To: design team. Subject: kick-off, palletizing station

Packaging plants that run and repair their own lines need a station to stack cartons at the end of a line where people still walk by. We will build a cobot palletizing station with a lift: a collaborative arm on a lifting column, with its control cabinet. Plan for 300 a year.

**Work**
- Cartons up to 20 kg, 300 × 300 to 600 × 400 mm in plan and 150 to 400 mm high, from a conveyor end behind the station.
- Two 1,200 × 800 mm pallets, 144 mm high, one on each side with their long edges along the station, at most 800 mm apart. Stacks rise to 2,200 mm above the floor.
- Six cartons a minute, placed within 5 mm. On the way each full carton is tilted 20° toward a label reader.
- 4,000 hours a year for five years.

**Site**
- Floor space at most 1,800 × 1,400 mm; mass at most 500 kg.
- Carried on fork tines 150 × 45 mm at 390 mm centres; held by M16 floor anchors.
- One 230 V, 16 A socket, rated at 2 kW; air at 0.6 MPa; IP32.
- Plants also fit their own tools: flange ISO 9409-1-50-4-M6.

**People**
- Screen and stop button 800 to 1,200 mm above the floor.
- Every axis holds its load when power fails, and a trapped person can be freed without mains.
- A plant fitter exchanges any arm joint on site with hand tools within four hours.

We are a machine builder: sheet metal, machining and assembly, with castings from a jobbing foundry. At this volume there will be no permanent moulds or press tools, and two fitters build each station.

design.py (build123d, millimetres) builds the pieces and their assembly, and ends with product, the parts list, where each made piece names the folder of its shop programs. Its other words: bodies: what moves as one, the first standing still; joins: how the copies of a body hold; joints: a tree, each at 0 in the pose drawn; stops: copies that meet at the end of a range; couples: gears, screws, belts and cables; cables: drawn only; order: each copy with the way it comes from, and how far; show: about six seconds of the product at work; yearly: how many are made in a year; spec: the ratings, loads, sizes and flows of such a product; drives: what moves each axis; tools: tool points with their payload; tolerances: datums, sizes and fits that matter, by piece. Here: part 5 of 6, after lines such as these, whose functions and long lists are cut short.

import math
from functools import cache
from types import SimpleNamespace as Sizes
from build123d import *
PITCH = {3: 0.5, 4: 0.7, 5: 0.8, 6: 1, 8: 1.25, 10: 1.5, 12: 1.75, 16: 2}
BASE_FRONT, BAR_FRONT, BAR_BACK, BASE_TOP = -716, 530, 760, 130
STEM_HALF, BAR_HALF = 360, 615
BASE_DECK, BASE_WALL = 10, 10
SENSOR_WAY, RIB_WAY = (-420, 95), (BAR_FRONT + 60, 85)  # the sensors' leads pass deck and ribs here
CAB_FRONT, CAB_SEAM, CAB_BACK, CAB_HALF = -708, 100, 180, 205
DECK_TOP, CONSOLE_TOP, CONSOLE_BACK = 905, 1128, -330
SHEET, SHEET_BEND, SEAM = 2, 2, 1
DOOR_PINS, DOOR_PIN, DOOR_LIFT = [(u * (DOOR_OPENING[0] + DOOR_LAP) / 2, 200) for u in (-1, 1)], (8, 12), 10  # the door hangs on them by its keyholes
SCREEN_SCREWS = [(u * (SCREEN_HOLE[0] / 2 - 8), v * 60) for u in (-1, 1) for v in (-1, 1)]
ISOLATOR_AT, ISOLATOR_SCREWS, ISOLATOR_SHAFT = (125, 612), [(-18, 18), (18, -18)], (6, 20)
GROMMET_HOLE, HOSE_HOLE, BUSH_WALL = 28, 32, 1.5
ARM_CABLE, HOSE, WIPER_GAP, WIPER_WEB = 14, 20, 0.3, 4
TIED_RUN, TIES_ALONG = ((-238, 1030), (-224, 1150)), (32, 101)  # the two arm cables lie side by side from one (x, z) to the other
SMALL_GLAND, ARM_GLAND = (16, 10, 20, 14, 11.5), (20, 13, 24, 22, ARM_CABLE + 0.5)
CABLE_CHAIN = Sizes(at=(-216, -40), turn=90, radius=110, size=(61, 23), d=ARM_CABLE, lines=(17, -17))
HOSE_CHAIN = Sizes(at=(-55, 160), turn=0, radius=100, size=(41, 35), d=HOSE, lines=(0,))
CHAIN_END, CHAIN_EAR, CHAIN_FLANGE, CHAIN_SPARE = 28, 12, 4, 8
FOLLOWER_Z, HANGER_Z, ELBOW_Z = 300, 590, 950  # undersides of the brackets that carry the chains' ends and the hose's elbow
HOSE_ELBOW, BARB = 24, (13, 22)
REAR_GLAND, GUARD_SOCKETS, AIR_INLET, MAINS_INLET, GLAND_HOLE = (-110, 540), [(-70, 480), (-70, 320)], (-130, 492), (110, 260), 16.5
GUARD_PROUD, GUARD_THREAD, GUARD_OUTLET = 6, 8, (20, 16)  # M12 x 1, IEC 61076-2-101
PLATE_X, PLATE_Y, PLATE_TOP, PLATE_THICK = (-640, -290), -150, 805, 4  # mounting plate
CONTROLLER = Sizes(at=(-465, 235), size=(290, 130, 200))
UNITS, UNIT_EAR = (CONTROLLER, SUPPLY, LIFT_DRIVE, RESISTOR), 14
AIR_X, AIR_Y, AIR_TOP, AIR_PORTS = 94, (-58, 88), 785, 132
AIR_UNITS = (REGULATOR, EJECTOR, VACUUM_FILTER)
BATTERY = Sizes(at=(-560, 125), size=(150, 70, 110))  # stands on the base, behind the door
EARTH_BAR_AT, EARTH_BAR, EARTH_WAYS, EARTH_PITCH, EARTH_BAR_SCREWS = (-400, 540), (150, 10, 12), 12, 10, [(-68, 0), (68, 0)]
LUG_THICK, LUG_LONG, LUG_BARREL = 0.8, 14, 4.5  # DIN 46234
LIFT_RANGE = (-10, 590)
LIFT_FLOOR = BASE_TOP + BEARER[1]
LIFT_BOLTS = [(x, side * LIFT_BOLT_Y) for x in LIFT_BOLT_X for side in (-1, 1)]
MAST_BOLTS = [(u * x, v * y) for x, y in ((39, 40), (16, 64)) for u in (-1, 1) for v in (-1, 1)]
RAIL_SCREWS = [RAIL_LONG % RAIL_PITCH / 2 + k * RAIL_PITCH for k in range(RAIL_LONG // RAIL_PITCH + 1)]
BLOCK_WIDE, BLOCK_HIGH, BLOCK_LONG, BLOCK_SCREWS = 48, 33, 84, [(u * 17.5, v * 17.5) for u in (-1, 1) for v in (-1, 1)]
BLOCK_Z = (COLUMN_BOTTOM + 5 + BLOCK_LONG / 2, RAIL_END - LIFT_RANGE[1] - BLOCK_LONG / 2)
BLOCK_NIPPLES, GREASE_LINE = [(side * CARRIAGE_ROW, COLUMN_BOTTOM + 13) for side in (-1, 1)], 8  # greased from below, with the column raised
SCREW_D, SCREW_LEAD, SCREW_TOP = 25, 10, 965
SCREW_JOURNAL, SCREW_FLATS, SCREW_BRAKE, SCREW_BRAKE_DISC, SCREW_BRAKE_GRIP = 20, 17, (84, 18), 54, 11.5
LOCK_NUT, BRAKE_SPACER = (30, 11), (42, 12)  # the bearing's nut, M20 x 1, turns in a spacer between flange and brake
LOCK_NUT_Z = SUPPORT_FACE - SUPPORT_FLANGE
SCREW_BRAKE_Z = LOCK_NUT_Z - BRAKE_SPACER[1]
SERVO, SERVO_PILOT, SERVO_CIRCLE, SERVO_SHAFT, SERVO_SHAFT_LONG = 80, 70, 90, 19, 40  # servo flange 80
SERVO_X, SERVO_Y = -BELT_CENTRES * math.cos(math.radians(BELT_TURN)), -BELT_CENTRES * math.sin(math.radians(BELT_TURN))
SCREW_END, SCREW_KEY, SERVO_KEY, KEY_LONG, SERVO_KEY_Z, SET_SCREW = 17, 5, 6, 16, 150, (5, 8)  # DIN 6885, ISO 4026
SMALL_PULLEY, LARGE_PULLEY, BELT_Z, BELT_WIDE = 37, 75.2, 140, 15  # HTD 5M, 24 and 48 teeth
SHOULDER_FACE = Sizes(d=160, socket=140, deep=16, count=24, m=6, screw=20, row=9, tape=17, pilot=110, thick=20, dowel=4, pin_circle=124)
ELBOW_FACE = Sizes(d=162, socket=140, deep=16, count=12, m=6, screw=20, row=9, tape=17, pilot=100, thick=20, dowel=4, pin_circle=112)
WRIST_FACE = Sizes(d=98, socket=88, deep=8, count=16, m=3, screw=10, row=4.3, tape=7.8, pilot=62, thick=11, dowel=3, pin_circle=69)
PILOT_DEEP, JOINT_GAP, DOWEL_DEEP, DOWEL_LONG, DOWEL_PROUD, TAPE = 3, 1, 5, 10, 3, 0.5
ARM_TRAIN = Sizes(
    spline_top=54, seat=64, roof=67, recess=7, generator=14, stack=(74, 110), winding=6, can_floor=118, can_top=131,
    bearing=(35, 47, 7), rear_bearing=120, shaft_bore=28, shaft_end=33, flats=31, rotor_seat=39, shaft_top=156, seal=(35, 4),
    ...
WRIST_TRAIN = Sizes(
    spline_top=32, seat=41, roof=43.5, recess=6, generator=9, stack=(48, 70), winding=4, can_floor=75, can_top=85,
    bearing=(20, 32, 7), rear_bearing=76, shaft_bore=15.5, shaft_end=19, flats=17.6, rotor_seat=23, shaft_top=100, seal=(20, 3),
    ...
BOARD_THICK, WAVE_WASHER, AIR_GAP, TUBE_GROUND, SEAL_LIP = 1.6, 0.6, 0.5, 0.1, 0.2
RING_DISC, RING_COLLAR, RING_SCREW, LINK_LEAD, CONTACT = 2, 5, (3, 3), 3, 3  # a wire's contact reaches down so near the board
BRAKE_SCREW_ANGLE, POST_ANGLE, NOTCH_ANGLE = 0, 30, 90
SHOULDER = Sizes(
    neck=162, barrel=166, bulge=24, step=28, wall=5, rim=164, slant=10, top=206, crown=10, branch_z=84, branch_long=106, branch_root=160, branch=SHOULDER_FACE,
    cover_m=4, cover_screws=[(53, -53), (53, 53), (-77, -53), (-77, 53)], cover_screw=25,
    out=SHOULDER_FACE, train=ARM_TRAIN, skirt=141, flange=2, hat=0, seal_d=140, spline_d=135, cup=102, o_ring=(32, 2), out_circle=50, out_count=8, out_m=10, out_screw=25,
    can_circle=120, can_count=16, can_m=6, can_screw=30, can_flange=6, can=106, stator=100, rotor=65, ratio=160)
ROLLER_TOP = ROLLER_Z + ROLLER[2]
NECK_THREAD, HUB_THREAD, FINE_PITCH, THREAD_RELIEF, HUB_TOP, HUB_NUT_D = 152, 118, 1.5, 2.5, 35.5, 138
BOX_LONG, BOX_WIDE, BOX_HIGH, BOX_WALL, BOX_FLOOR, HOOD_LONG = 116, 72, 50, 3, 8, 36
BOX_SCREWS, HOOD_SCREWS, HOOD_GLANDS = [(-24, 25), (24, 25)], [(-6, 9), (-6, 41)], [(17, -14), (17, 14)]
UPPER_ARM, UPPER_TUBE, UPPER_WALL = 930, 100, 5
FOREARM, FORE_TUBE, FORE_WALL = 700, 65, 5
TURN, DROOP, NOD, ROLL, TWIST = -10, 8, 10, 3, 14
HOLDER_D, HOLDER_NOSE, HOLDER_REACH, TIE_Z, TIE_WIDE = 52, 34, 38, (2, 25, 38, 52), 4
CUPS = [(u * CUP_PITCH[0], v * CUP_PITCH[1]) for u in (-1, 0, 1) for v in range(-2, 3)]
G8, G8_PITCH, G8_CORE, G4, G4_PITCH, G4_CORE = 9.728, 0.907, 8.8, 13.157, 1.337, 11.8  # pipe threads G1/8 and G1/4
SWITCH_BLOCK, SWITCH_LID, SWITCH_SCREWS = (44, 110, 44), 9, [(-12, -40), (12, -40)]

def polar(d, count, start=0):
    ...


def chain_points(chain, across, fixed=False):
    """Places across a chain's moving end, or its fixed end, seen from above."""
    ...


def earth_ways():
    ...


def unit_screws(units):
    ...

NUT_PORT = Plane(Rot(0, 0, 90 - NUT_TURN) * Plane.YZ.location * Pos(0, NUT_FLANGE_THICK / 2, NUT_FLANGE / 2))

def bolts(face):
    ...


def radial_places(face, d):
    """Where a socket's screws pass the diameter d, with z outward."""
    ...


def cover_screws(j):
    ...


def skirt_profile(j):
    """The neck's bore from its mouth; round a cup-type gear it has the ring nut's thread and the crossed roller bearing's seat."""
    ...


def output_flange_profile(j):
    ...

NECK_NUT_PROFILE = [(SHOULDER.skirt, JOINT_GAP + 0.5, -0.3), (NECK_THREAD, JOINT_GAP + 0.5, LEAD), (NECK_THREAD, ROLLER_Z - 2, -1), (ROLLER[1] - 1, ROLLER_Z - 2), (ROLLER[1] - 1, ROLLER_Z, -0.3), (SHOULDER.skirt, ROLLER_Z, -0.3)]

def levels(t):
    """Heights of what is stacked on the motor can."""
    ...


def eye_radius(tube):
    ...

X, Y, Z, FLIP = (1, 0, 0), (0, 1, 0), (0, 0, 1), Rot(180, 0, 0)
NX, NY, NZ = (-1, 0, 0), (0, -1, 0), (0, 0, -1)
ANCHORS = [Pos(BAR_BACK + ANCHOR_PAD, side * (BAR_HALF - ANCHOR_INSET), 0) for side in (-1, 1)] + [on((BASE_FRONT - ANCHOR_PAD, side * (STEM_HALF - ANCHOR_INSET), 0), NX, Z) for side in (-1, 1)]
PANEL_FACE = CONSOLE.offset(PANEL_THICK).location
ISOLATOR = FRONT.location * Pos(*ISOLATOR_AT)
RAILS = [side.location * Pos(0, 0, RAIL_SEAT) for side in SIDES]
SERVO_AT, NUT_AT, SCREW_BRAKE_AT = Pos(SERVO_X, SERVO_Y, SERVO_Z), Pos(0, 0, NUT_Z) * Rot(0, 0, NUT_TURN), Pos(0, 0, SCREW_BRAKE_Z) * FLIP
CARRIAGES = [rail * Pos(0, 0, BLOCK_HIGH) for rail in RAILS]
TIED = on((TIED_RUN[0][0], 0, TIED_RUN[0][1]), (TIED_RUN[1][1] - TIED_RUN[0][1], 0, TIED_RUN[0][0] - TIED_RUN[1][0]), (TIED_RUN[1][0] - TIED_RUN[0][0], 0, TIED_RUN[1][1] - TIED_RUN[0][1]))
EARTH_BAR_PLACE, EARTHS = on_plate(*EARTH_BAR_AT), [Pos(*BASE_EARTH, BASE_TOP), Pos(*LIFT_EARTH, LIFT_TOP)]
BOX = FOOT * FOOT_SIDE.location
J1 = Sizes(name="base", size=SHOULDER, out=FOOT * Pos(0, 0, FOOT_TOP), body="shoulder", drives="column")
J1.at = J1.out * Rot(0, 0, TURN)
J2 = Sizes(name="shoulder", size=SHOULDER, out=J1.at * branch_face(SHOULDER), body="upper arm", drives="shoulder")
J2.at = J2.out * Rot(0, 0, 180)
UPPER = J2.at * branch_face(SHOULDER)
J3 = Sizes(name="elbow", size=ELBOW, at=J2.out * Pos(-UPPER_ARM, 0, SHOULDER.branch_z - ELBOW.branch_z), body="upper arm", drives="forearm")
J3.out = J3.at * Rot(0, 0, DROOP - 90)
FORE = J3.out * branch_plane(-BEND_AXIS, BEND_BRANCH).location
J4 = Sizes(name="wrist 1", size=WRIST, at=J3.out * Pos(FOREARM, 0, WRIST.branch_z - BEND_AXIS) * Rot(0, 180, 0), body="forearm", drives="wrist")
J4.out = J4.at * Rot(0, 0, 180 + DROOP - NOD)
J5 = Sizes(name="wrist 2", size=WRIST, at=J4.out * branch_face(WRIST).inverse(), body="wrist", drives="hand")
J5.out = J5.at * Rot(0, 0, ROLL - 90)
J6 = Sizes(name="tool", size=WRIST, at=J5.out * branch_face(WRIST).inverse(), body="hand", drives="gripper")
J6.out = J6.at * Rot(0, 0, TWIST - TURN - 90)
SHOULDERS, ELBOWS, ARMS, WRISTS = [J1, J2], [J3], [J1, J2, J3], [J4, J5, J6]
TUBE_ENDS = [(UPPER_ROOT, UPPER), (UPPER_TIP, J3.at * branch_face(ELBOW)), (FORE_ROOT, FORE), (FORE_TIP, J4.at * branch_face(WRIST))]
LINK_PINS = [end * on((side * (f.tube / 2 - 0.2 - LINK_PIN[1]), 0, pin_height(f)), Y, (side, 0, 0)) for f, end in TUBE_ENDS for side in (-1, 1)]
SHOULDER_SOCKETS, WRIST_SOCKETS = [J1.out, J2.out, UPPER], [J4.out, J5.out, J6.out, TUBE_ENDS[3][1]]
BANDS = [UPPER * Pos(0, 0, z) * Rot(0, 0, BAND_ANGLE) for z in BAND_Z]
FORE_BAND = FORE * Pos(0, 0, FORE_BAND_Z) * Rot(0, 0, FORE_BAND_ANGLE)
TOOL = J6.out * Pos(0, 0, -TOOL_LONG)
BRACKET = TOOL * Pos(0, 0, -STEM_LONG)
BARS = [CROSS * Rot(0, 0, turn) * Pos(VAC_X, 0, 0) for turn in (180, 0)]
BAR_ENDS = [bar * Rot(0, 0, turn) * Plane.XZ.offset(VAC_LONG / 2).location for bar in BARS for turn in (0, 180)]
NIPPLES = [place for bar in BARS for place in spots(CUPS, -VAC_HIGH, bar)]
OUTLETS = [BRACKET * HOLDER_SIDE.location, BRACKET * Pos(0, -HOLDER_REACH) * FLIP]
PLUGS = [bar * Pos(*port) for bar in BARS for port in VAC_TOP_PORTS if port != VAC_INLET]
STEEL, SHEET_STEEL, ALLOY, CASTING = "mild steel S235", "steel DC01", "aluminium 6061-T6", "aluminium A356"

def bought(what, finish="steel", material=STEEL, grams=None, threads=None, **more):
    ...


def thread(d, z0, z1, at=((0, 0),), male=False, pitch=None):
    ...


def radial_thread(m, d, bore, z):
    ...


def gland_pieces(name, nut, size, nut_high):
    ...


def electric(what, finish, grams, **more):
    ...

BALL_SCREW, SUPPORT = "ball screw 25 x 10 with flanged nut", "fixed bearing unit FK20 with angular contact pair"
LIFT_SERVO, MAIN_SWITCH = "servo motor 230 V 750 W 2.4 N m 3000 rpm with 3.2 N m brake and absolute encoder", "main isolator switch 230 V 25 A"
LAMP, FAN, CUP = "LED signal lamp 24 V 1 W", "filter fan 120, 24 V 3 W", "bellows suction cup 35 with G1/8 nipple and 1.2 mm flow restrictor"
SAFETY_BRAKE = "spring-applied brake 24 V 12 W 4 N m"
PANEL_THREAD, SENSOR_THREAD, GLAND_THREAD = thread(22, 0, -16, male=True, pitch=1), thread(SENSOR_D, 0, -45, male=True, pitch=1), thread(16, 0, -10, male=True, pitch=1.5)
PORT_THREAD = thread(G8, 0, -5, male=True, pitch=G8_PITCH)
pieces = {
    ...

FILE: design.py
    "Block nipple": bought("remote grease nipple with M6 stud and port for a 4 mm line", "brass", "brass C360", threads=thread(6, 0, 5, male=True)),
    "Resin pad": bought("steel-filled epoxy bedding resin", "dark grey plastic", "epoxy resin", 25),
    "Screw brake": bought(SAFETY_BRAKE, "blackened steel", grams=520), "Screw brake disc": bought(SAFETY_BRAKE, grams=50),
    "Rail": bought("profile rail EGR25 x 880", material="hardened shaft steel", grams=2350),
    "Guide block": bought("guide block EGH25CA for profile rail 25", material="bearing steel 100Cr6", grams=410, threads=thread(6, BLOCK_HIGH, BLOCK_HIGH - 8, BLOCK_SCREWS)),
    "End buffer": bought("rubber end buffer with steel sleeve", "black rubber", "rubber NBR", 25),
    "Foot buffer": bought("rubber buffer 25 x 15 with M6 stud", "black rubber", "rubber NR", 20, thread(6, 0, -12, male=True)),
    "Ball screw": bought(BALL_SCREW, material="hardened shaft steel", grams=2900, threads=thread(SCREW_JOURNAL, SCREW_BRAKE_Z - SCREW_BRAKE[1] - 2, LOCK_NUT_Z + 3, male=True, pitch=1)),
    "Ball nut": bought(BALL_SCREW, material="bearing steel 100Cr6", grams=620,
                       threads=[{"male": False, "d": 6, "pitch": PITCH[6], **{end: [round(v, 3) for v in NUT_PORT.from_local_coords((0, 0, z))] for end, z in (("from", 0), ("to", -7))}}]),
    "Screw bearing housing": bought(SUPPORT, "blackened steel", grams=950), "Screw bearing inner ring": bought(SUPPORT, grams=170),
    "Screw lock nut": bought("bearing lock nut M20 x 1 with locking screw", "blackened steel", "steel C45", threads=thread(SCREW_JOURNAL, 0, LOCK_NUT[1], pitch=1)),
    "Lift servo": bought(LIFT_SERVO, "black paint", grams=2900), "Lift servo rotor": bought(LIFT_SERVO),
    "Servo pulley": bought("toothed pulley HTD 5M, 24 teeth, keyed", "aluminium", ALLOY, threads=radial_thread(SET_SCREW[0], SMALL_PULLEY, SERVO_SHAFT, BELT_WIDE / 2)),
    "Screw pulley": bought("toothed pulley HTD 5M, 48 teeth, keyed", "aluminium", ALLOY, threads=radial_thread(SET_SCREW[0], LARGE_PULLEY, SCREW_END, BELT_WIDE / 2)),
    "Servo key": bought("parallel key DIN 6885 A 6 x 6 x 16", material="steel C45"), "Screw key": bought("parallel key DIN 6885 A 5 x 5 x 16", material="steel C45"),
    "Circlip": bought("circlip DIN 471 15 x 1", "blackened steel", "spring steel", flexible=True),
    "Belt": bought("toothed belt HTD 560-5M-15", "black rubber", "rubber CR", 35),
    "Controller": bought("robot controller 24 V 60 W, 16 inputs, 16 outputs, fieldbus", "dark grey paint", grams=5000),
    "Arm power supply": bought("power supply 230 V to 48 V 3000 W", "aluminium", ALLOY, 4000),
    "Lift drive": electric("servo drive 230 V 750 W with safe torque off", "dark grey plastic", 1300),
    "Braking resistor": bought("braking chopper 55 V with resistor 2 ohm 200 W", "aluminium", ALLOY, 350),
    "Vacuum ejector": bought("multi-stage vacuum ejector 300 l/min with 24 V supply and blow-off valves, vacuum switch and exhaust port", "aluminium", ALLOY, 800),
    "Air regulator": bought("air filter regulator G3/8, 0.6 MPa, with automatic drain", "grey paint", ALLOY, 450),
    "Vacuum filter": bought("vacuum filter G1/2 with changeable element", "grey plastic", "PA6-GF30", 250),
    "DIN rail": bought("top-hat rail 35 x 7.5", "zinc steel"),
    "Circuit breaker": electric("circuit breaker 230 V 16 A, two poles", "white plastic", 240), "Arm circuit breaker": electric("DC circuit breaker 48 V 40 A, curve B", "white plastic", 120),
    "Hold circuit breaker": electric("DC circuit breaker 48 V 2 A, curve C", "white plastic", 120), "Inrush limiter": electric("DC inrush current limiter 48 V 50 A", "grey plastic", 260),
    "Contactor": electric("DC contactor 48 V 63 A, two poles with mirror contact and auxiliary break contact, coil 24 V", "grey plastic", 480),
    "Safety relay": electric("safety relay 24 V with three two-channel inputs, instant and 0.5 s delayed contacts", "yellow plastic", 200), "Control power supply": electric("power supply 230 V to 24 V 240 W", "grey plastic", 700),
    "Brake relay": electric("force-guided relay 24 V 6 A, two make contacts and one break contact", "grey plastic", 70),
    "Backup supply": bought("DC UPS 24 V 5 A with sealed lead battery 1.3 Ah, charger and fuse", "dark grey paint", grams=1900),
    "Release supply": electric("DC converter 24 V to 48 V 100 W, current-limited", "grey plastic", 450),
    "Release button": electric("hold-to-run push button 22 mm, 48 V 2 A", "yellow plastic", 35, threads=PANEL_THREAD),
    "Guard socket": bought("panel socket M12, 8 poles, M16 mount", "chrome", "brass C360", threads=GLAND_THREAD + thread(12, GUARD_PROUD, GUARD_PROUD - GUARD_THREAD - 1, pitch=1)),
    "Guard plug": electric("angled plug M12, 8 poles", "black plastic", 18, threads=thread(12, 0, -GUARD_THREAD, male=True, pitch=1)),
    "Terminal block": electric("terminal blocks 10 mm2 with earth terminal", "grey plastic", 120),
    "Touch screen": electric("touch screen 10 inch, 24 V 10 W", "#0b0d12 plastic", 1100, threads=thread(4, -36, -28, SCREEN_SCREWS)), "Screen clamp": bought("panel clamp for touch screen", "zinc steel"),
    "Emergency stop button": electric("emergency stop button 22 mm, two break contacts", "#9c1424 plastic", 70, threads=PANEL_THREAD),
    "Push button": electric("push button 22 mm, 24 V", "black plastic", 35, threads=PANEL_THREAD),
    "Lamp base": electric(LAMP, "black plastic", 45, threads=PANEL_THREAD), "Lamp dome": bought(LAMP, "#d8dcf6 plastic", "PC", 10),
    "Panel nut": bought("panel nut M22 x 1", "black plastic", "PA6-GF30", threads=thread(22, 0, 5, pitch=1)),
    "Main switch": electric("switch body of " + MAIN_SWITCH, "grey plastic", 160, threads=thread(4, -SHEET, -14, ISOLATOR_SCREWS)),
    "Main switch plate": electric("handle of " + MAIN_SWITCH, "#5a5530 plastic", 20), "Main switch knob": electric("handle of " + MAIN_SWITCH, "#a81428 plastic", 20),
    "Filter louvre": bought(FAN, "#ccd6de plastic", "ABS V0", 130), "Fan": bought(FAN, "black plastic", "PBT-GF30 V0", 160),
    "Base grommet": bought(f"rubber grommet 15 for a {GROMMET_HOLE} hole in a wall of {BASE_WALL}", "black rubber", "rubber EPDM"),
    **{f"{name} grommet": bought(f"smooth snap bush for a {d} hole in a wall of {SHEET}", "black plastic", "PA6") for name, d in (("Cable", GROMMET_HOLE), ("Hose", HOSE_HOLE))},
    "Column wiper": bought("rubber edge profile for 2 mm sheet, cut to length", "black rubber", "rubber EPDM"),
    **gland_pieces("Cable gland", "Gland nut", SMALL_GLAND, 4), **gland_pieces("Arm cable gland", "Arm gland nut", ARM_GLAND, 4),
    "Mains inlet": electric("mains inlet socket 230 V 16 A with earth, M16 mount", "black plastic", 25, threads=GLAND_THREAD),
    "Air coupling": bought("bulkhead quick coupling for air, 10 mm", "chrome", "brass C360", threads=GLAND_THREAD),
    "Upper arm hose band": bought("band clamp 100 with hose eye", "stainless steel", "stainless steel 304", flexible=True),
    "Forearm hose band": bought("band clamp 65 with hose eye", "blackened steel", "stainless steel 304", flexible=True),
    "Hose tie": bought("cable tie 4 mm", "white plastic", "PA6"), "Cable tie": bought("cable tie 4 mm, black", "black plastic", "PA6"),
    "Carton sensor": electric("photoelectric carton sensor 24 V", "#3d4a5a plastic", 160, threads=thread(5, 0, -12, SWITCH_SCREWS)),
    "Cup nipple": bought(CUP, "aluminium", ALLOY, threads=thread(G8, 0, 5.5, male=True, pitch=G8_PITCH)), "Suction cup": bought(CUP, "#0a55b4 rubber", "silicone"),
    "Hose barb": bought("hose barb G1/4 for 13 mm bore, with hexagon socket and sealing ring", "brass", "brass C360", threads=thread(G4, 0, -8, male=True, pitch=G4_PITCH)),
    "Tube fitting": bought("push-in fitting G1/8 for 8 mm tube", "chrome", "brass C360", threads=PORT_THREAD), "Port plug": bought("blanking plug G1/8", "black plastic", "PA6-GF30", threads=PORT_THREAD),
}
for name, size, z0, z1, male in (
        ("Shoulder housing", NECK_THREAD, JOINT_GAP, skirt_profile(SHOULDER)[2][1], False), ("Shoulder neck nut", NECK_THREAD, NECK_NUT_PROFILE[2][1], NECK_NUT_PROFILE[1][1], True),
        ("Shoulder output flange", HUB_THREAD, HUB_TOP, output_flange_profile(SHOULDER)[9][1], True), ("Shoulder hub nut", HUB_THREAD, ROLLER_TOP, HUB_TOP, False)):
    pieces[name]["threads"] = thread(size, z0, z1, male=male, pitch=FINE_PITCH)


# ---------------------------------------------------------------- product: bodies, joints and order of assembly
def many(name, count, first=1):
    return [f"{name}-{k}" for k in range(first, first + count)]


def one(*names):
    return [f"{name}-1" for name in names]


def point(frame, x=0, y=0, z=0):
    return [round(v, 3) for v in (frame * Pos(x, y, z)).position]


def way(frame, x=0, y=0, z=1):
    return [round(v, 6) for v in ((frame * Pos(x, y, z)).position - frame.position).normalized()]


def put(copies, frame, travel, side=Z):
    return {"put": [copies] if isinstance(copies, str) else copies, "from": way(frame, *side), "travel": travel}


def group(name, first, *steps):
    return {"group": name, "steps": [{"put": [first] if isinstance(first, str) else first}, *steps]}


def parts_of(axis):
    """The names of one axis's copies."""
    j, names = axis.size, {}
    size, same = next((name, axes) for name, axes in (("Shoulder", SHOULDERS), ("Elbow", ELBOWS), ("Wrist", WRISTS)) if axis in axes)
    train, sharing = ("Wrist", WRISTS) if axis in WRISTS else ("Arm", ARMS)
    own = dict.fromkeys(("housing", "cover", "gasket", "output flange", "dowel", "O-ring", "gap seal", "flexspline", "output bearing outer ring", "output bearing inner ring", "circular spline", "wave generator", "rotor", "stator", "motor can",
                         "brake", "brake disc"), 1)
    own |= {"cover screw": len(cover_screws(j)), "output screw": j.out_count, "can screw": j.can_count} | ({} if j.hat else {"centring sleeve": 1, "neck nut": 1, "hub nut": 1})
    shared = dict.fromkeys(("wire tube", "rotor shaft", "shaft seal", "wave washer", "motor encoder", "motor encoder ring", "drive board", "output encoder", "output encoder ring", "ring screw", "cable plate",
                            "encoder bearing inner ring", "encoder bearing outer ring"), 1)
    shared |= {"rotor bearing inner ring": 2, "rotor bearing outer ring": 2, "brake screw": 3, "lower standoff": 3, "upper standoff": 3, "plate screw": 3, "wire bush": 2}
    shared |= {"heat bridge": 1, "bridge screw": 2, "thermal pad": 1} if axis in ARMS else {}
    for prefix, k, counts in ((size, same.index(axis), own), (train, sharing.index(axis), shared)):
        names |= {role: many(f"{prefix} {role}", count, k * count + 1) for role, count in counts.items()}
    return names


def socket_parts(size, face, k):
    """The screws and the tape of one of the sockets of a size."""
    return many(f"{size} socket screw", face.count, k * face.count + 1), f"{size} socket tape-{k + 1}"


TURNS_WITH_LINK = ("output flange", "dowel", "O-ring", "gap seal", "flexspline", "centring sleeve", "hub nut", "output screw", "wire tube", "wire bush", "output encoder ring", "ring screw", "encoder bearing inner ring")
TURNS_WITH_MOTOR = ("rotor shaft", "rotor", "wave generator", "shaft seal", "rotor bearing inner ring", "brake disc", "motor encoder ring")
WORLD, CUP_COUNT = Location(), len(NIPPLES)

bodies = {
    "frame": [],
    "lift screw": one("Ball screw", "Screw guide", "Screw bearing inner ring", "Screw lock nut", "Screw brake disc", "Screw pulley", "Screw key", "Circlip") + ["Pulley set screw-2"],
    "lift rotor": one("Lift servo rotor", "Servo pulley", "Pulley set screw", "Servo key"),
    "main switch": one("Main switch knob"),
    "column": one("Column", "Column cap", "Push screw", "Top plate", "Ball nut", "Nut nipple", "Push tube", "Push tube foot", "Push tube plug", "Arm foot", "Cable box", "Cable hood") + many("Guide block", 4)
    + many("Carriage", 2) + many("Block nipple", 4) + many("Resin pad", 4) + many("Buffer pad", 4) + many("Column screw", 16) + many("Cable tie", 2)
    + many("Resin dam", 4) + many("Column dowel", 8) + many("Push washer", 2) + one("Cable follower", "Cable chain end", "Hose chain end", "Hose elbow") + many("Hose bracket", 2) + many("Follower screw", 6) + many("Chain screw", 6)
    + many("Arm cable gland", 2) + many("Arm gland nut", 2) + many("Block screw", 16) + many("Nut screw", 6) + many("Foot dowel", 2) + many("Foot bolt", 4) + many("Box screw", 2) + many("Hood screw", 4),
    "shoulder": [],
    "upper arm": one("Upper arm root", "Upper arm tube", "Upper arm tip") + many("Flange screw", 12) + many("Link pin", 4) + many("Flange dowel", 2) + many("Upper arm hose band", 2),
    "forearm": one("Elbow bend", "Forearm root", "Forearm tube", "Forearm tip", "Forearm tip dowel", "Forearm hose band") + many("Flange screw", 12, 13) + many("Link pin", 4, 5) + ["Flange dowel-3"],
    "wrist": [],
    "hand": [],
    "gripper": one("Tool flange", "Gripper stem", "Tool dowel", "Hose holder", "Hose barb", "Gripper bracket", "Cross plate", "Carton sensor") + many("Tool screw", 4) + many("Hose tie", 4) + many("Stem screw", 2)
    + many("Bracket screw, thread lock", 4) + many("Sensor screw", 2) + many("Vacuum bar", 2) + many("Bar screw", 6) + many("End gasket", 4) + many("End plate", 4) + many("End screw", 12) + many("Corner screw", 16)
    + many("Cup nipple", CUP_COUNT) + many("Suction cup", CUP_COUNT) + many("Tube fitting", 4) + many("Port plug", len(PLUGS)),
}
BASE_WALLS = many("Stem wall", 2) + many("Base rib", 2) + many("Wing wall", 2) + many("Wing cap", 2) + one("Front wall", "Back wall", "Column seat")
DIN_MODULES = [one("Circuit breaker", "Arm circuit breaker", "Contactor", "Safety relay", "Control power supply", "Terminal block"), one("Hold circuit breaker", "Release supply", "Inrush limiter") + ["Contactor-2"] + many("Brake relay", 2)]
LINK_ENDS = [(f"{link} {end}-1", f"{link} tube-1") for link in ("Upper arm", "Forearm") for end in ("root", "tip")]
joins = [
    # MIG fillet welds on base and lift, TIG on the cabinet
    *[[wall, "Base deck-1", "weld"] for wall in BASE_WALLS], *[[pocket, wall, "weld"] for pocket in many("Fork pocket", 2) for wall in BASE_WALLS[:4]],
    ["Switch post-1", "Lift foot-1", "weld"], ["Column cap-1", "Column-1", "weld"], ["Push tube foot-1", "Push tube-1", "weld"], ["Push tube plug-1", "Push tube-1", "weld"],
    ["Near side-1", "Console hood-1", "weld"], ["Far side-1", "Console hood-1", "weld"], ["Deck rail-1", "Near side-1", "weld"], ["Deck rail-2", "Far side-1", "weld"], ["Cable hanger-1", "Far side-1", "weld"], ["Hose hanger-1", "Far side-1", "weld"],
    *[[pad, "Column-1", "weld"] for pad in many("Buffer pad", 4)], *[[pad, "Column-1", "glue"] for pad in many("Resin pad", 4)],
    *[[*end, "glue"] for end in LINK_ENDS],  # toughened structural epoxy
    *[[pin, LINK_ENDS[k // 2][0], "press"] for k, pin in enumerate(many("Link pin", 8))],
    ["Screw guide-1", "Ball screw-1", "press"], ["Circlip-1", "Ball screw-1", "snap"],
    *[[dam, f"Carriage-{k // 2 + 1}", "glue"] for k, dam in enumerate(many("Resin dam", 4))], *[[bush, "Cabinet deck-1", "snap"] for bush in many("Cable grommet", 2) + one("Hose grommet")],
    *[[nut, "Far side-1", "press"] for nut in many("Clinch nut", 8)], *[[nut, "Console hood-1", "press"] for nut in many("Clinch nut", 4, 9)],
    *[[module, rail, "snap"] for rail, row in zip(many("DIN rail", 2), DIN_MODULES) for module in row], ["Filter louvre-1", "Near side-1", "snap"], ["Filter louvre-2", "Console hood-1", "snap"],
    # All dowels are m6 in holes reamed H7, and are drawn at their nominal size
    *[[pin, "Lift foot-1", "press"] for pin in one("Mast dowel", "Mast diamond pin")], *[[pin, f"Carriage-{k // 4 + 1}", "press"] for k, pin in enumerate(many("Column dowel", 8))],
    *[[pin, "Top plate-1", "press"] for pin in many("Foot dowel", 2)], ["Tool dowel-1", "Tool flange-1", "press"], ["Forearm tip dowel-1", "Forearm tip-1", "press"],
    ["Flange dowel-1", "Upper arm root-1", "press"], ["Flange dowel-2", "Elbow housing-1", "press"], ["Flange dowel-3", "Elbow bend-1", "press"],
    *[[band, "Upper arm tube-1", "clamp"] for band in many("Upper arm hose band", 2)], ["Forearm hose band-1", "Forearm tube-1", "clamp"], *[[tie, "Hose holder-1", "tie"] for tie in many("Hose tie", 4)],
]
joints = [
    {"name": "lift", "type": "slide", "on": "frame", "moves": "column", "at": [0, 0, BLOCK_Z[0]], "axis": Z, "range": LIFT_RANGE},
    {"name": "lift screw", "type": "hinge", "on": "frame", "moves": "lift screw", "at": [0, 0, LIFT_FLOOR], "axis": Z},
    {"name": "lift rotor", "type": "hinge", "on": "frame", "moves": "lift rotor", "at": point(SERVO_AT), "axis": Z},
    {"name": "main switch", "type": "hinge", "on": "frame", "moves": "main switch", "at": point(ISOLATOR), "axis": NX, "range": (0, 90), "holds_by": one("Main switch plate", "Main switch knob")},
]
couples = [
    {"follows": "lift screw", "drive": "lift", "ratio": -360 / SCREW_LEAD, "between": ["Ball screw-1", "Ball nut-1"], "unit": True},
    {"follows": "lift rotor", "drive": "lift screw", "between": ["Servo pulley-1", "Screw pulley-1"], "belt": "Belt-1"},
]
drives = [{"joint": "lift", "by": ["Lift servo-1", "Lift servo rotor-1"], "rated": 2500, "peak": 6000, "speed": 200, "brake": True}]
modules, screwing = [], {}

# Each socket: its link and that link's body. Peak torque and the stretched arm's moment together shear a screw of the shoulder's with 1.0 kN; its 8 kN of preload grip with 1.6.
for size, face, frames, links in (
        ("Shoulder", SHOULDER_FACE, SHOULDER_SOCKETS, (("Arm foot-1", "column"), ("Shoulder housing-1", "shoulder"), ("Shoulder housing-2", "upper arm"))),
        ("Elbow", ELBOW_FACE, [J3.out], (("Elbow bend-1", "forearm"),)),
        ("Wrist", WRIST_FACE, WRIST_SOCKETS, (("Wrist housing-2", "wrist"), ("Wrist housing-3", "hand"), ("Tool flange-1", "gripper"), ("Wrist housing-1", "forearm")))):
    for k, (frame, (link, body)) in enumerate(zip(frames, links)):
        screws, tape = socket_parts(size, face, k)
        bodies[body] += [*screws, tape]
        joins.append([tape, link, "glue"])
        screwing[link] = [*(put(screw, frame * place, face.screw + 5) for screw, place in zip(screws, radial_places(face, face.d))), {"put": [tape], "in_place": "wound"}]

# The torques are the lesser of the motor's, through gears of 75 % efficiency, and the gear's: size 40 at 160:1 allows a mean of 586 N m and a repeated peak of 841.
# With the 20 kg carton the shoulder bears 480 N m at 1000 of reach, 620 at 1400, which takes in both pallets, and 740 stretched out.
# So beyond 1300 it lifts on its peak rating, for a second or two, at a lower acceleration; at a halt the brakes are set.
# Out to 1400 loaded and back empty, the cubic mean is 500 N m: at a mean of 300 rpm the wave generator lasts 30,000 hours.
# The base's crossed roller bearing sees 9.6 kN at 620 N m of tilt, good for 20 million turns, and has a static safety of 3.8 with the arm stretched out.
for axis, swing, rated, peak, speed in (
        (J1, (-70, 270), 580, 840, 100), (J2, (-170, 170), 580, 840, 100), (J3, (-260 - DROOP, 80 - DROOP), 280, 455, 130),
        (J4, (-170, 170), 64, 112, 180), (J5, (-170, 170), 64, 112, 180), (J6, (-180, 180), 64, 112, 180)):
    p, rotor, at, high = parts_of(axis), f"{axis.name} rotor", axis.at, axis.size.top
    bodies[rotor] = []
    with_link = (*TURNS_WITH_LINK, "output bearing outer ring" if axis.size.hat else "output bearing inner ring")
    for role, names in p.items():
        bodies[axis.drives if role in with_link else rotor if role in TURNS_WITH_MOTOR else axis.body] += names
    carried = axis in SHOULDERS  # these housings ride on their own output
    joints += [{"name": axis.name, "type": "hinge", "on": axis.drives if carried else axis.body, "moves": axis.body if carried else axis.drives, "at": point(at), "axis": way(at, z=-1 if axis is J4 else 1), "range": swing},
               {"name": rotor, "type": "hinge", "on": axis.body, "moves": rotor, "at": point(at, z=axis.size.train.seat), "axis": way(at, z=-1 if axis is J4 else 1)}]
    couples.append({"follows": rotor, "drive": axis.name, "ratio": axis.size.ratio * (1 if carried else -1), "between": p["wave generator"] + p["flexspline"], "unit": True})
    drives.append({"joint": axis.name, "by": p["stator"] + p["rotor"], "rated": rated, "peak": peak, "speed": speed, "brake": True})
    inner, outer = p["rotor bearing inner ring"], p["rotor bearing outer ring"]  # the rear outer ring slides in the can, against its wave washer
    joins += [[*p["dowel"], *p["output flange"], "press"], *[[bush, *p["wire tube"], "press"] for bush in p["wire bush"]], [*p["wire tube"], *p["output flange"], "glue"], [*p["stator"], *p["motor can"], "glue"],
              [*p["rotor"], *p["rotor shaft"], "glue"], [*p["motor encoder ring"], *p["rotor shaft"], "glue"], [outer[0], *p["housing"], "press"],
              *[[name, *p["rotor shaft"], "press"] for name in inner + p["wave generator"]], [*p["shaft seal"], *p["wave generator"], "press"],
              [*p["encoder bearing outer ring"], *p["cable plate"], "glue"], [*p["encoder bearing inner ring"], *p["output encoder ring"], "press"]]
    rollers, cooling = p["output bearing outer ring"] + p["output bearing inner ring"], []
    if axis.size.hat:
        output = [put(p["O-ring"], at, high), put(p["flexspline"] + rollers + p["circular spline"], at, high)]
        gearing = [put(f"@{axis.name} output", at, high, NZ), put(p["can screw"], at, high)]
    else:
        joins += [[rollers[0], *p["housing"], "press"], [rollers[1], *p["output flange"], "press"], [*p["centring sleeve"], *p["output flange"], "press"]]
        output = [put(p["centring sleeve"], at, high), put(p["O-ring"], at, high), put(rollers, at, high), put(p["hub nut"], at, high), put(p["flexspline"], at, high)]
        gearing = [put(p["circular spline"], at, 70, NZ), put(p["can screw"], at, high), put(f"@{axis.name} output", at, high, NZ), put(p["neck nut"], at, 40, NZ)]
    if axis in ARMS:
        joins.append([*p["thermal pad"], *p["heat bridge"], "glue"])
        cooling = [put(p["heat bridge"], at, 60), put(p["bridge screw"], at, 60), put(p["thermal pad"], at, 60)]
    # The wave generator is pressed on while the shaft stands on its bare rear end. Each joint is closed, run in and zeroed on the bench; on the arm only its cover comes off, to plug in the harness.
    modules += [
        group(f"{axis.name} output", p["output flange"], put(p["dowel"], at, 20, NZ), put(p["wire tube"], at, 40), *output, put(p["output screw"], at, 60)),
        group(f"{axis.name} shaft", p["rotor shaft"], put(p["rotor"], at, 100), put([inner[0], outer[0]], at, 40, NZ), put([inner[1], outer[1]], at, 50)),
        group(f"{axis.name} can", p["motor can"], put(p["wave washer"], at, 80, NZ), put(p["stator"], at, 70, NZ)),
        group(f"{axis.name} motor", p["housing"], put(f"@{axis.name} shaft", at, high), put(f"@{axis.name} can", at, high), put(p["wave generator"], at, 70, NZ), put(p["shaft seal"], at, 60, NZ)),
        group(f"{axis.name} encoder", p["cable plate"], put(p["encoder bearing inner ring"] + p["encoder bearing outer ring"], at, 20), put(p["output encoder"] + p["output encoder ring"], at, 30, NZ)),
        group(f"{axis.name} joint", f"@{axis.name} motor", *gearing, put(p["brake"] + p["brake disc"], at, 100), put(p["brake screw"], at, 100),
              put(p["motor encoder"] + p["motor encoder ring"], at, 80), put(p["lower standoff"], at, 80), *cooling, put(p["drive board"], at, 60), put(p["upper standoff"], at, 60),
              put(f"@{axis.name} encoder", at, 40), put(p["plate screw"], at, 40), {"put": p["ring screw"], "path": [[8 * v for v in way(at, 1, 0, 0)], [40 * v for v in way(at)]]},
              put(p["wire bush"][0], at, 20, NZ), put(p["wire bush"][1], at, 30), put(p["gasket"], at, 60), put(p["cover"], at, 80), put(p["cover screw"], at, 60))]


def fitting(axis, link):
    """A closed joint goes into its link's socket."""
    return [put(parts_of(axis)["gap seal"], axis.at, 20), put(f"@{axis.name} joint", axis.at, 40), *screwing[link]]


def flange_bolting(end, name, first=1):
    """A tube flange's screws come in from the side, and then go down along the tube."""
    f, frame = end
    return [{"put": [screw], "path": [[40 * v for v in way(frame)], [150 * v for v in way(frame, x, y, 0)]]} for screw, (x, y) in zip(many(name, f.face.count, first), bolts(f.face))]


def by_side(name, count, frames, travel, side=Z):
    return [put(many(name, count, k * count + 1), frame, travel, side) for k, frame in enumerate(frames)]


order = [
    group("base", "Base deck-1", put("Column seat-1", WORLD, 130, NZ), put(many("Base rib", 2), WORLD, 130, NZ), put(many("Fork pocket", 2), WORLD, 130, NZ), put(many("Stem wall", 2), WORLD, 130, NZ),
          put(one("Front wall", "Back wall"), WORLD, 130, NZ), put(many("Wing wall", 2), WORLD, 130, NZ), put(many("Wing cap", 2), WORLD, 130, NZ),
          put(many("Pallet sensor", 4), WORLD, 60, NX), put(many("Pallet sensor guard", 4), WORLD, 15, NX), put(many("Pallet sensor nut", 4), WORLD, 50, X),
          put(many("Base grommet", 3), WORLD, 20), put(many("Base grommet", 2, 4), WORLD, 20, NY), put("Earth bolt-1", WORLD, 20, NY), put("Earth bolt-2", WORLD, 20, Y),
          *by_side("Anchor pad", 1, ANCHORS, 20, X), *by_side("Anchor foot", 1, ANCHORS, 20, X), *by_side("Anchor washer", 4, ANCHORS, 20, X), *by_side("Anchor bolt", 4, ANCHORS, 40, X),
          put("Earth washer-1", WORLD, 10), put("Earth lug-1", WORLD, 10), put("Earth stud-1", WORLD, 20)),
    group("push tube", "Push tube-1", put("Push tube foot-1", WORLD, 30, NZ), put("Push tube plug-1", WORLD, 30)),
    group("screw", one("Ball screw", "Ball nut"), put("Screw guide-1", WORLD, 30), put("Circlip-1", WORLD, 10), put("@push tube", WORLD, 750), put(many("Nut screw", 6), WORLD, 30, NZ),
          put("Nut nipple-1", WORLD, 20, Y)),
    group("column", "Column-1", put("Column cap-1", WORLD, 30), put(many("Buffer pad", 4), WORLD, 30, NZ)),
    *[group(f"carriage {k + 1}", f"Carriage-{k + 1}", put(many("Block nipple", 2, 2 * k + 1), plate, 20, NZ), put(many("Resin dam", 2, 2 * k + 1), plate, 10)) for k, plate in enumerate(CARRIAGES)],
    # The lift is built lying on trestles; the column goes over the carriages with 2 to spare on each side, and is set true on gauge blocks before the resin goes in
    group("lift", "Lift foot-1", put("Switch post-1", WORLD, 30), put(one("Mast dowel", "Mast diamond pin"), WORLD, 20), put("Mast-1", WORLD, 30), put(many("Mast bolt", len(MAST_BOLTS)), WORLD, 45, NZ),
          put("Earth washer-2", WORLD, 10), put("Earth lug-2", WORLD, 10), put("Earth stud-2", WORLD, 20),
          put(many("Lift limit switch", 2), WORLD, 60, NY), put(many("Limit switch nut", 2), WORLD, 12, Y), put(many("Limit switch nut", 2, 3), WORLD, 50, NY),
          *by_side("Rail", 1, RAILS, 30), *by_side("Rail screw", len(RAIL_SCREWS), RAILS, 40),
          put(["Guide block-1", "Guide block-3"], WORLD, 920), put(["Guide block-2", "Guide block-4"], WORLD, 720), *by_side("End buffer", 1, RAILS, 30), *by_side("Buffer screw", 1, RAILS, 40),
          put(many("Foot buffer", 4), WORLD, 30), *[put(f"@carriage {k + 1}", plate, 40) for k, plate in enumerate(CARRIAGES)], *by_side("Block screw", 8, RAILS, 30),
          put("@screw", WORLD, 1030), put(one("Screw bearing housing", "Screw bearing inner ring"), WORLD, 110, NZ), put("Screw lock nut-1", WORLD, 60, NZ), put("Brake spacer-1", WORLD, 60, NZ),
          put(one("Screw brake", "Screw brake disc"), WORLD, 60, NZ), put(many("Support screw", 4), WORLD, 70, NZ),
          put("Screw key-1", WORLD, 20, NY), put("Screw pulley-1", WORLD, 30, NZ), put("Pulley set screw-2", WORLD, 35, X),
          put("Push washer-1", WORLD, 20), put("@column", WORLD, 950), *by_side("Column screw", 8, RAILS, 30), {"put": many("Resin pad", 4), "in_place": "poured"}, *by_side("Column dowel", 4, RAILS, 20),
          put("Push washer-2", WORLD, 20), put("Push screw-1", WORLD, 70)),
    *[group(name, bracket, put(end, WORLD, 20, NZ), put(many("Chain screw", 2, 2 * k + 1), WORLD, 50, NZ))
      for k, (name, bracket, end) in enumerate((("cable follower", "Cable follower-1", "Cable chain end-1"), ("hose follower", "Hose bracket-1", "Hose chain end-1"), ("hose elbow", "Hose bracket-2", "Hose elbow-1")))],
    group("servo", "Servo plate-1", put(one("Lift servo", "Lift servo rotor"), WORLD, 80), put(many("Servo screw", 4), WORLD, 180),
          put("Servo key-1", WORLD, 20, NY), put("Servo pulley-1", WORLD, 30, NZ), put("Pulley set screw-1", WORLD, 35, X)),
    group("electrics", "Mounting plate-1", put(one("Controller", "Arm power supply", "Lift drive", "Braking resistor", "Earth bar") + many("DIN rail", 2), WORLD, 30, Y), put(many("Earth washer", 2, 6), WORLD, 20, Y),
          put(many("Unit screw", len(unit_screws(UNITS))) + many("DIN rail screw", 4) + many("Earth bar screw", 2), WORLD, 220, Y), put(sum(DIN_MODULES, []), WORLD, 30, Y)),
    group("console", "Console panel-1", put(one("Touch screen", "Emergency stop button", "Release button") + many("Push button", 2), PANEL_FACE, 60), put(many("Panel nut", 4) + many("Screen clamp", 4), PANEL_FACE, 60, NZ),
          put(many("Screen screw", 4), PANEL_FACE, 20, NZ)),
    group("cabinet", "Console hood-1", put(many("Clinch nut", 4, 9), PANEL_FACE, 10, NZ), put("Near side-1", WORLD, 40, NY), put("Far side-1", WORLD, 40, Y), put(many("Deck rail", 2), WORLD, 40),
          put(one("Cable hanger", "Hose hanger"), WORLD, 40, NY), put(["Cable chain end-2", "Hose chain end-2"], WORLD, 20, NZ), put(many("Chain screw", 4, 7), WORLD, 50, NZ),
          put(many("Clinch nut", 8), WORLD, 10, NY), put(many("Door pin", 2) + ["Panel earth stud-1"], WORLD, 20, Y), put("Earth washer-3", WORLD, 20, NY), put("Earth lug-3", WORLD, 20, NY), put("Earth nut-1", WORLD, 20, NY),
          put(["Lamp base-1", "Lamp dome-1"], WORLD, 60), put(["Lamp base-2", "Lamp dome-2"], WORLD, 60), put(many("Panel nut", 2, 5), WORLD, 50, NZ),
          put("Main switch-1", WORLD, 20, X), put(one("Main switch plate", "Main switch knob"), WORLD, 30, NX), put(many("Switch screw", 2), WORLD, 50, NX),
          put(["Filter louvre-1", "Fan-1"], WORLD, 60, NY), put(["Filter louvre-2", "Fan-2"], WORLD, 60, NX), put("@console", PANEL_FACE, 60), put(many("Panel screw", 4), PANEL_FACE, 20)),
    group("deck", "Cabinet deck-1", put(many("Cable grommet", 2) + one("Hose grommet", "Column wiper"), WORLD, 20)),
    group("door", "Service door-1", put(["Panel earth stud-3", "Door handle-1"], WORLD, 20, Y), put(["Earth washer-5", *many("Handle screw", 2)], WORLD, 20, NY), put("Earth lug-5", WORLD, 20, NY), put("Earth nut-3", WORLD, 20, NY)),

    group("hood", "Cable hood-1", put(many("Arm cable gland", 2), WORLD, 20, NZ), {"put": many("Arm gland nut", 2), "path": [[0, 0, 10], [50, 0, 0]]}),
    group("hose holder", "Hose holder-1", put("Hose barb-1", TOOL, 50), put("Tube fitting-3", OUTLETS[0], 20), put("Tube fitting-4", OUTLETS[1], 20)),
    group("rear cover", "Rear cover-1", put(many("Guard socket", 2) + one("Cable gland", "Air coupling", "Mains inlet"), WORLD, 40, X), put(many("Gland nut", 5), WORLD, 30, NX), put(many("Guard plug", 2), WORLD, 20, X),
          put("Panel earth stud-2", WORLD, 20, X), put("Earth washer-4", WORLD, 20, NX), put("Earth lug-4", WORLD, 20, NX), put("Earth nut-2", WORLD, 20, NX)),
    *modules,
    group("upper arm tube", "Upper arm tube-1", put("Upper arm root-1", UPPER, 80, NZ), put("Upper arm tip-1", UPPER, 80), *by_side("Link pin", 1, LINK_PINS, 20)[:4], put("Flange dowel-1", UPPER, 20, NZ)),
    group("forearm tube", "Forearm tube-1", put("Forearm root-1", FORE, 80, NZ), put("Forearm tip-1", FORE, 60), *by_side("Link pin", 1, LINK_PINS, 20)[4:], put("Forearm tip dowel-1", FORE, 20)),
    group("elbow bend", "Elbow bend-1", put("Flange dowel-3", FORE, 20)),
    group("arm", "Tool flange-1", *fitting(J6, "Tool flange-1"), *fitting(J5, "Wrist housing-3"), *fitting(J4, "Wrist housing-2"),
          put("@forearm tube", FORE, 30, NZ), *screwing["Wrist housing-1"],
          put("@elbow bend", FORE, 30, NZ), *flange_bolting(TUBE_ENDS[2], "Flange screw", 13), *fitting(J3, "Elbow bend-1"),
          put("Flange dowel-2", UPPER, 20, NZ), put("@upper arm tube", UPPER, 30, NZ), *flange_bolting(TUBE_ENDS[1], "Flange screw")),
    *[group(f"bar {k + 1}", f"Vacuum bar-{k + 1}", *[put(f"{name}-{n + 1}", BAR_ENDS[n], 20) for n in (2 * k, 2 * k + 1) for name in ("End gasket", "End plate")],
            *[put(many("End screw", 3, 3 * n + 1) + many("Corner screw", 4, 4 * n + 1), BAR_ENDS[n], 30) for n in (2 * k, 2 * k + 1)], *[put([f"Cup nipple-{n}", f"Suction cup-{n}"], TOOL, 70, NZ) for n in range(k * len(CUPS) + 1, (k + 1) * len(CUPS) + 1)],
            put([f"Tube fitting-{k + 1}"] + many("Port plug", 3, 3 * k + 1), TOOL, 20)) for k in range(2)],
    group("cross plate", "Cross plate-1", put("Carton sensor-1", TOOL, 20, NZ), put(many("Sensor screw", 2), TOOL, 25)),
    {"put": ["@base"]}, put(many("Lift bearer", 2), WORLD, 30), put("@lift", WORLD, 100), put(many("Lift bolt", len(LIFT_BOLTS)), WORLD, 140),
    put(many("Servo bearer", 2), WORLD, 30), put("@servo", WORLD, 80), put(many("Servo plate washer", 4), WORLD, 20), put(many("Servo plate screw", 4), WORLD, 80),
    {"put": ["Belt-1"], "in_place": "wound"},  # endless: it is slipped under and over the pulleys while the servo plate is slack
    put("@cable follower", WORLD, 20, NX), put(many("Follower screw", 2), WORLD, 15, NX), put("@hose follower", WORLD, 20, Y), put(many("Follower screw", 2, 3), WORLD, 15, Y),
    put("Backup supply-1", WORLD, 20), put(many("Backup supply screw", 4), WORLD, 120),
    put("@electrics", WORLD, 30), put("Air plate-1", WORLD, 30), put(many("Plate foot screw", 5), WORLD, 20), put(one("Air regulator", "Vacuum ejector", "Vacuum filter"), WORLD, 30, X),
    put(many("Unit screw", len(unit_screws(AIR_UNITS)), len(unit_screws(UNITS)) + 1), WORLD, 90, X), put("@cabinet", WORLD, 1000, NX), put(many("Skirt screw", 6), WORLD, 20),
    put("@deck", WORLD, 330), put("@hose elbow", WORLD, 30), put(many("Follower screw", 2, 5), WORLD, 15, Y), put("@rear cover", WORLD, 120, X), put(many("Skirt screw", 4, 7) + many("Deck screw", 6), WORLD, 20),
    {"put": ["@door"], "path": [[0, 0, DOOR_LIFT], [0, 20, 0]]}, put(many("Door screw", 6), WORLD, 20, Y),
    put("Top plate-1", WORLD, 30), put(many("Foot dowel", 2), WORLD, 20), put("Arm foot-1", WORLD, 30), put(many("Foot bolt", 4), WORLD, 100),
    put("Cable box-1", BOX, 30), put(many("Box screw", 2), BOX, 130), put("@hood", BOX, 30), put(many("Hood screw", 2), BOX, 20, NX), put(many("Hood screw", 2, 3), BOX, 20, X),
    *fitting(J1, "Arm foot-1"), *fitting(J2, "Shoulder housing-1"), put("@arm", UPPER, 30), *screwing["Shoulder housing-2"],
    {"put": many("Upper arm hose band", 2) + ["Forearm hose band-1"], "in_place": "opened"},
    put("Tool dowel-1", TOOL, 20, NZ), put("Gripper stem-1", TOOL, 20, NZ), put(many("Tool screw", 4), TOOL, 130, NZ), put("@hose holder", TOOL, 90, NZ), {"put": many("Hose tie", 4) + many("Cable tie", 2), "in_place": "tied"},
    put("Gripper bracket-1", TOOL, 20, NZ), put(many("Stem screw", 2), TOOL, 90, NZ), put("@cross plate", TOOL, 20, NZ), put(many("Bracket screw, thread lock", 4), TOOL, 60, NZ),
    put("@bar 1", TOOL, 40, NZ), put("@bar 2", TOOL, 40, NZ),
    *[{"put": many("Bar screw", 3, 3 * k + 1), "path": [[40 * v for v in way(TOOL)], [200 * v for v in way(bar, 1, 0, 0)]]} for k, bar in enumerate(BARS)],
]


# ---------------------------------------------------------------- product: cables and hoses
def via(body, frame, *corners):
    return [(body, Vector(point(frame, *corner))) for corner in corners]


def cable(d, finish, *legs, bend=4):
    """A cable through the corners of its legs, which are rounded to bend diameters, or as far as there is room."""
    run = [corner for leg in legs for corner in leg]
    spans = [b[1] - a[1] for a, b in zip(run, run[1:])]
    turns = [0, *(math.tan(math.radians(a.get_angle(b)) / 2) for a, b in zip(spans, spans[1:])), 0]
    radii = [min(bend * d, span.length / max(a + b, 1e-6)) for span, a, b in zip(spans, turns, turns[1:])]
    reach = [0, *(turn * min(pair) for turn, pair in zip(turns[1:], zip(radii, radii[1:]))), 0]
    stations = []
    for k, span in enumerate(spans):
        heading = span.normalized()
        for body, at in ((run[k][0], run[k][1] + heading * reach[k]), (run[k + 1][0], run[k + 1][1] - heading * reach[k + 1])):
            if not stations or math.dist(stations[-1][1], tuple(at)) > d / 2:
                stations.append([body, [round(v, 2) for v in at], [round(v, 4) for v in heading]])
    return {"d": d, "finish": finish, "through": stations}


def around(r, angle, z):
    return (*polar(2 * r, 1, angle)[0], z)


def lane(t):
    """Where the harness passes the board's flat."""
    return t.board_flat + t.harness / 2 + 0.5


def harness_leg(axis, through_tube):
    """The bound harness, from where its wires part out of the joint: down the wire tube, or past the board's flat into the branch."""
    j, t = axis.size, axis.size.train
    if through_tube:
        return via(axis.body, axis.at, (0, 0, levels(t).reader), (0, 0, t.seat)) + via(axis.drives, axis.out, (0, 0, j.flange))
    return via(axis.body, axis.at, (lane(t), 0, levels(t).reader), (lane(t), 0, j.branch_z), (j.branch_long, 0, j.branch_z))


def harness_tails(axis, way_in, through_tube):
    """The harness's single wires, each from its plug and over under the cover's roof: two for 48 V, two for its return, and the link lead with hold line and CAN."""
    t, z = axis.size.train, levels(axis.size.train)
    top, turn, bus = z.board + BOARD_THICK, axis.size.top - t.headroom, t.plugs.bus if way_in else -t.plugs.bus
    link = bus if t is WRIST_TRAIN else t.plugs.link_in if way_in else t.plugs.link_out
    angle, kind = (link, WRIST_TRAIN) if axis in ELBOWS and not way_in else (bus, t)  # the wrists are fed through the elbow's fuse and link plug
    x = 0 if through_tube else lane(t)

    def tail(d, finish, angle, high, out, along):
        u, v, _ = point(Rot(0, 0, angle), t.plug_r + out, along)
        return cable(d, finish, via(axis.body, axis.at, (u, v, top + CONTACT), (u, v, top + high), (u, v, turn), (x, 0, turn), (x, 0, z.reader)), bend=3.05)
    half = kind.plug_pitch / 2
    power = [tail(kind.wire, finish, angle, kind.plug_high, out, along) for finish, out in ((DIRECT, half), (LIVE, -half)) for along in (-half, half)]
    return [*power, tail(LINK_LEAD, THIN, link, WRIST_TRAIN.plug_high, 0, 0) if kind is ARM_TRAIN else tail(kind.wire, THIN, link, kind.plug_high, 0, 3 * half)]


def harness(first, between, second):
    leaves, enters = first not in SHOULDERS, second in SHOULDERS
    return [*harness_tails(first, False, leaves), cable(second.size.train.harness, THIN, harness_leg(first, leaves), between, harness_leg(second, enters)[::-1], bend=3.05), *harness_tails(second, True, enters)]


def joint_leads(axis):
    """Motor, its thermistor, brake and motor encoder, each round the board's edge to its plug, and the output encoder, from above to its own."""
    t, z, stator = axis.size.train, levels(axis.size.train), axis.size.stator / 2
    edge, top, inner = t.board[0] / 2 + t.lead, z.board + BOARD_THICK, t.brake[0] / 2
    high, turn, notch = top + 4 + 2 * t.swing / 7, axis.size.top - t.headroom, t.stack[1] + 2 + t.lead / 2
    leg = lambda *corners: via(axis.body, axis.at, *corners)

    def up_and_over(start, angle):
        return cable(t.lead / 2, THIN, leg(around(inner, angle + t.swing, start), around(edge - 1, angle + t.swing, start), around(edge - 1, angle + t.swing, high + 3), around(t.plug_r, angle, high + 3), around(t.plug_r, angle, top + 2)))

    def phase(k, row):
        """Each phase has two wires and two contacts."""
        slot, rise, low = NOTCH_ANGLE + 2 * k - 1, NOTCH_ANGLE + 36 + 4 * k + 2 * row, notch + t.wire * (0.8 * (k == 0) + row + 1)
        u, v = -k * t.plug_pitch, t.plug_r + 1 + row * t.plug_pitch / 2
        past_bridge = [around(edge, rise, z.bridge - 6)] * (axis in ARMS)
        return cable(t.wire, "orange plastic", leg(around(stator - 4, slot, low), around(edge, slot + 5, low + t.lead), *past_bridge, around(edge - 1, rise, top), around(t.plug_r + 2, rise, turn),
                                                   (u, v, turn), (u, v, top + t.plug_high), (u, v, top + CONTACT)), bend=3.05)
    beside = t.plugs.thermistor + 3
    thermistor = cable(t.lead / 2, THIN, leg(around(stator - 4, NOTCH_ANGLE, notch), around(edge - 3, NOTCH_ANGLE, notch), around(edge - 1, beside, t.can_top), around(edge - 1, beside, high + 3),
                                             around(t.plug_r - 2, t.plugs.thermistor, high + 3), around(t.plug_r, t.plugs.thermistor, top + 2)))
    return [*(phase(k, row) for k in (-1, 0, 1) for row in (-1, 1)), thermistor, up_and_over(t.can_top + 3, t.plugs.brake), up_and_over(z.brake_top + t.encoder / 2, t.plugs.motor_encoder),
            cable(t.lead / 2, THIN, leg(*(around(r, t.plugs.output_encoder, h) for r, h in ((inner, z.reader + t.encoder / 2), (t.plug_r, z.reader + t.encoder / 2), (t.plug_r, top + 2)))))]


def terminator(axis):  # a plug with a resistor in it, drawn as a loop of wire
    """The last board's outgoing plug closes the CAN bus with 120 ohms."""
    t = axis.size.train
    plug, turn = levels(t).board + BOARD_THICK + CONTACT, axis.size.top - t.headroom
    return cable(1, THIN, via(axis.body, axis.at, *(around(t.plug_r, by - t.plugs.bus, z) for by, z in ((-6, plug), (-6, turn), (6, turn), (6, plug)))))


def terminal(unit, dx=0):
    """A place on a unit's terminal strip."""
    return unit.at[0] + dx, PLATE_Y + unit.size[2], unit.at[1] + unit.size[1] / 2 - 14


def clamp(module, row, dx=0):
    """A rail module's upper (1) or lower (-1) clamp."""
    return module.at[0] + dx, PLATE_Y + 0.7 * module.size[2], module.at[1] + row * 3 * module.size[1] / 8


def port(unit, across, up, along=0):
    """A place on an air unit's side (across) or end (up)."""
    return AIR_PORTS, unit.at[0] + across * unit.size[0] / 2 + along * abs(up), unit.at[1] + up * unit.size[1] / 2 + along * abs(across)


def pipe_out(d, start, way_out):
    """From an air unit's underside through the base's deck, to the open air."""
    return cable(d, AIR, via("frame", WORLD, start, (*start[:2], start[2] - 60), (*way_out, start[2] - 160), (*way_out, BASE_TOP - 35)))


def grease_line(plate, nipple, block_end):
    x, y = nipple
    return cable(4, "clear", via("column", plate, (x, y + 10, -GREASE_LINE), (x, block_end, -GREASE_LINE), (math.copysign(BLOCK_WIDE / 2, x), block_end, -GREASE_LINE)), bend=3.2)


def wire(d, finish, start, y, *corners):
    """Comes out of a terminal toward the door, as far as y, and goes on through the corners."""
    return cable(d, finish, via("frame", WORLD, start, (start[0], y, start[2]), *corners))


def link(d, finish, start, y, end):
    return wire(d, finish, start, y, (end[0], y, end[2]), end)


def behind(frame, at, deep, more=40):
    """The last two corners of a lead that goes into the back of a device."""
    return point(frame, *at, -deep - more), point(frame, *at, -deep)


def pallet_lead(k, eye):
    (x, y, z), side, lane = point(eye, z=-52), -1 if k < 2 else 1, SENSOR_WAY[0] - 3 + 6 * (k // 2)
    if abs(y) < STEM_HALF + 100:
        gather = [(BAR_FRONT + 100, y, z), (BAR_FRONT + 100, y - side * 45, 85), (BAR_FRONT + 64, side * 250, 85)]
    else:
        gather = [(BAR_FRONT + 110, y, z), (BAR_FRONT + 110, y - side * 90, 85), (BAR_FRONT + 56, side * 250, 85)]
    hall = SENSOR_WAY[1] - 3 + 6 * (k % 2)
    return wire(4, THIN, terminal(CONTROLLER, 27 + 6 * k), hall, (lane, hall, 160), (lane, hall, 80 + 4 * (k % 2)), (gather[-1][0], hall, 85), *gather[::-1], (x, y, z))


THICK, THIN, LIVE, EARTH, DIRECT, CONTROL, AIR = "black rubber", "dark grey plastic", "black plastic", "green plastic", "red plastic", "blue plastic", "#2f7fd0 plastic"
BRAKE_LEAD, SERVO_PLUG = around(SCREW_BRAKE[0] / 2, 155, SCREW_BRAKE_Z - SCREW_BRAKE[1] / 2), (SERVO_X - SERVO / 2 - 19, SERVO_Y)
MAINS, SWITCH = (CAB_BACK - 18, *MAINS_INLET), point(ISOLATOR, z=-32)
HOOD_ENTRIES = [(x, BOX_LONG + z) for z, x in HOOD_GLANDS]
# Fixed leads keep out of the chains' way: they cross the cabinet in front of them, and run back along the near wall or the foot of the far one
CROSS_LANE, NEAR_LANE, FAR_LANE = -274, -172, 191
LOOP_Z = FOLLOWER_Z - CHAIN_END - CHAIN_SPARE  # the centre of the chains' bends rises half as far as the column; here each bend is split between frame and column


def chain_leg(chain, across):
    """A line's way through a chain, from the fixed end to the moving one."""
    fixed, moving = (chain_points(chain, [across], end)[0] for end in (True, False))
    low = LOOP_Z - chain.radius
    return via("frame", WORLD, (*fixed, HANGER_Z - CHAIN_END), (*fixed, low)) + via("column", WORLD, (*moving, low), (*moving, FOLLOWER_Z - CHAIN_END))


def chain_links(chain):  # a chain's links are drawn as a sleeve round each of its lines
    return [cable(chain.size[1], "black plastic", chain_leg(chain, across), bend=chain.radius / chain.size[1]) for across in chain.lines]


def arm_cable(start, across, entry):
    """From the mounting plate through the chain, and from there straight up through the deck to the hood: both its clamps ride on the column."""
    (u, w), beside, leg = entry, -math.copysign(ARM_CABLE / 2, across), chain_leg(CABLE_CHAIN, across)
    over, out = (*tuple(leg[0][1])[:2], start[-1][2]), (*tuple(leg[-1][1])[:2], DECK_TOP + 30)
    return cable(ARM_CABLE, THICK, via("frame", WORLD, *start, over), leg, via("column", WORLD, out),
                 via("column", TIED, *((0, beside, along) for along in (0, *(tie + TIE_WIDE / 2 for tie in TIES_ALONG), math.dist(*TIED_RUN)))), via("column", BOX, (u, -38, w), (u, 0, w)), bend=CABLE_CHAIN.radius / ARM_CABLE)


def earth_way(k):
    return tuple(point(EARTH_BAR_PLACE, *earth_ways()[k], EARTH_BAR[2] + 3))


def earth_wire(k, y, lug, *corners):
    """From a terminal of the earth bar to a ring lug."""
    return wire(4, EARTH, earth_way(k), y, *corners, *(point(lug, LUG_LONG + more, 0, LUG_BARREL / 2) for more in (25, 0)))


def battery_lead(dx, y, end):
    start = (BATTERY.at[0] + dx, BATTERY.at[1] + BATTERY.size[1] / 2 - 14, BASE_TOP + BATTERY.size[2])
    return wire(4, CONTROL, end, y, (end[0], y, 330), (*start[:2], 330), start)


def band_leg(body, band, tube, before, after):
    return via(body, band, (eye_radius(tube), 0, -before), (eye_radius(tube), 0, after))


ELBOW_IN, ELBOW_OUT = (0, 0, -HOSE_ELBOW - BARB[1]), (HOSE_CHAIN.size[1] / 2 + BARB[1], 0, -HOSE_ELBOW / 2)
HOSE_TOP = (*chain_points(HOSE_CHAIN, [0], True)[0], 850)
HOSE_WAY = [
    via("column", WORLD, (105, HOSE_CHAIN.at[1], ELBOW_Z + ELBOW_OUT[2]), (190, 140, 1045), (128, 120, 1210)), via("shoulder", WORLD, (130, 100, 1400)),
    band_leg("upper arm", BANDS[0], UPPER_TUBE, 25, 100), band_leg("upper arm", BANDS[1], UPPER_TUBE, 100, 64)[1:],
    via("forearm", FORE, (-20, 102, -10), (140, 50, 40), (75, -85, 70)), band_leg("forearm", FORE_BAND, FORE_TUBE, 75, 50), via("forearm", FORE, (-170, -40, 310), (-150, 120, 370), (-55, 110, 470), (-60, -85, 490)),
    via("wrist", J5.at, (185, 100, 10)), via("hand", J6.at, (-55, 68, 60), (-80, 14, -10)), via("gripper", BRACKET, (0, -HOLDER_REACH, 85))]
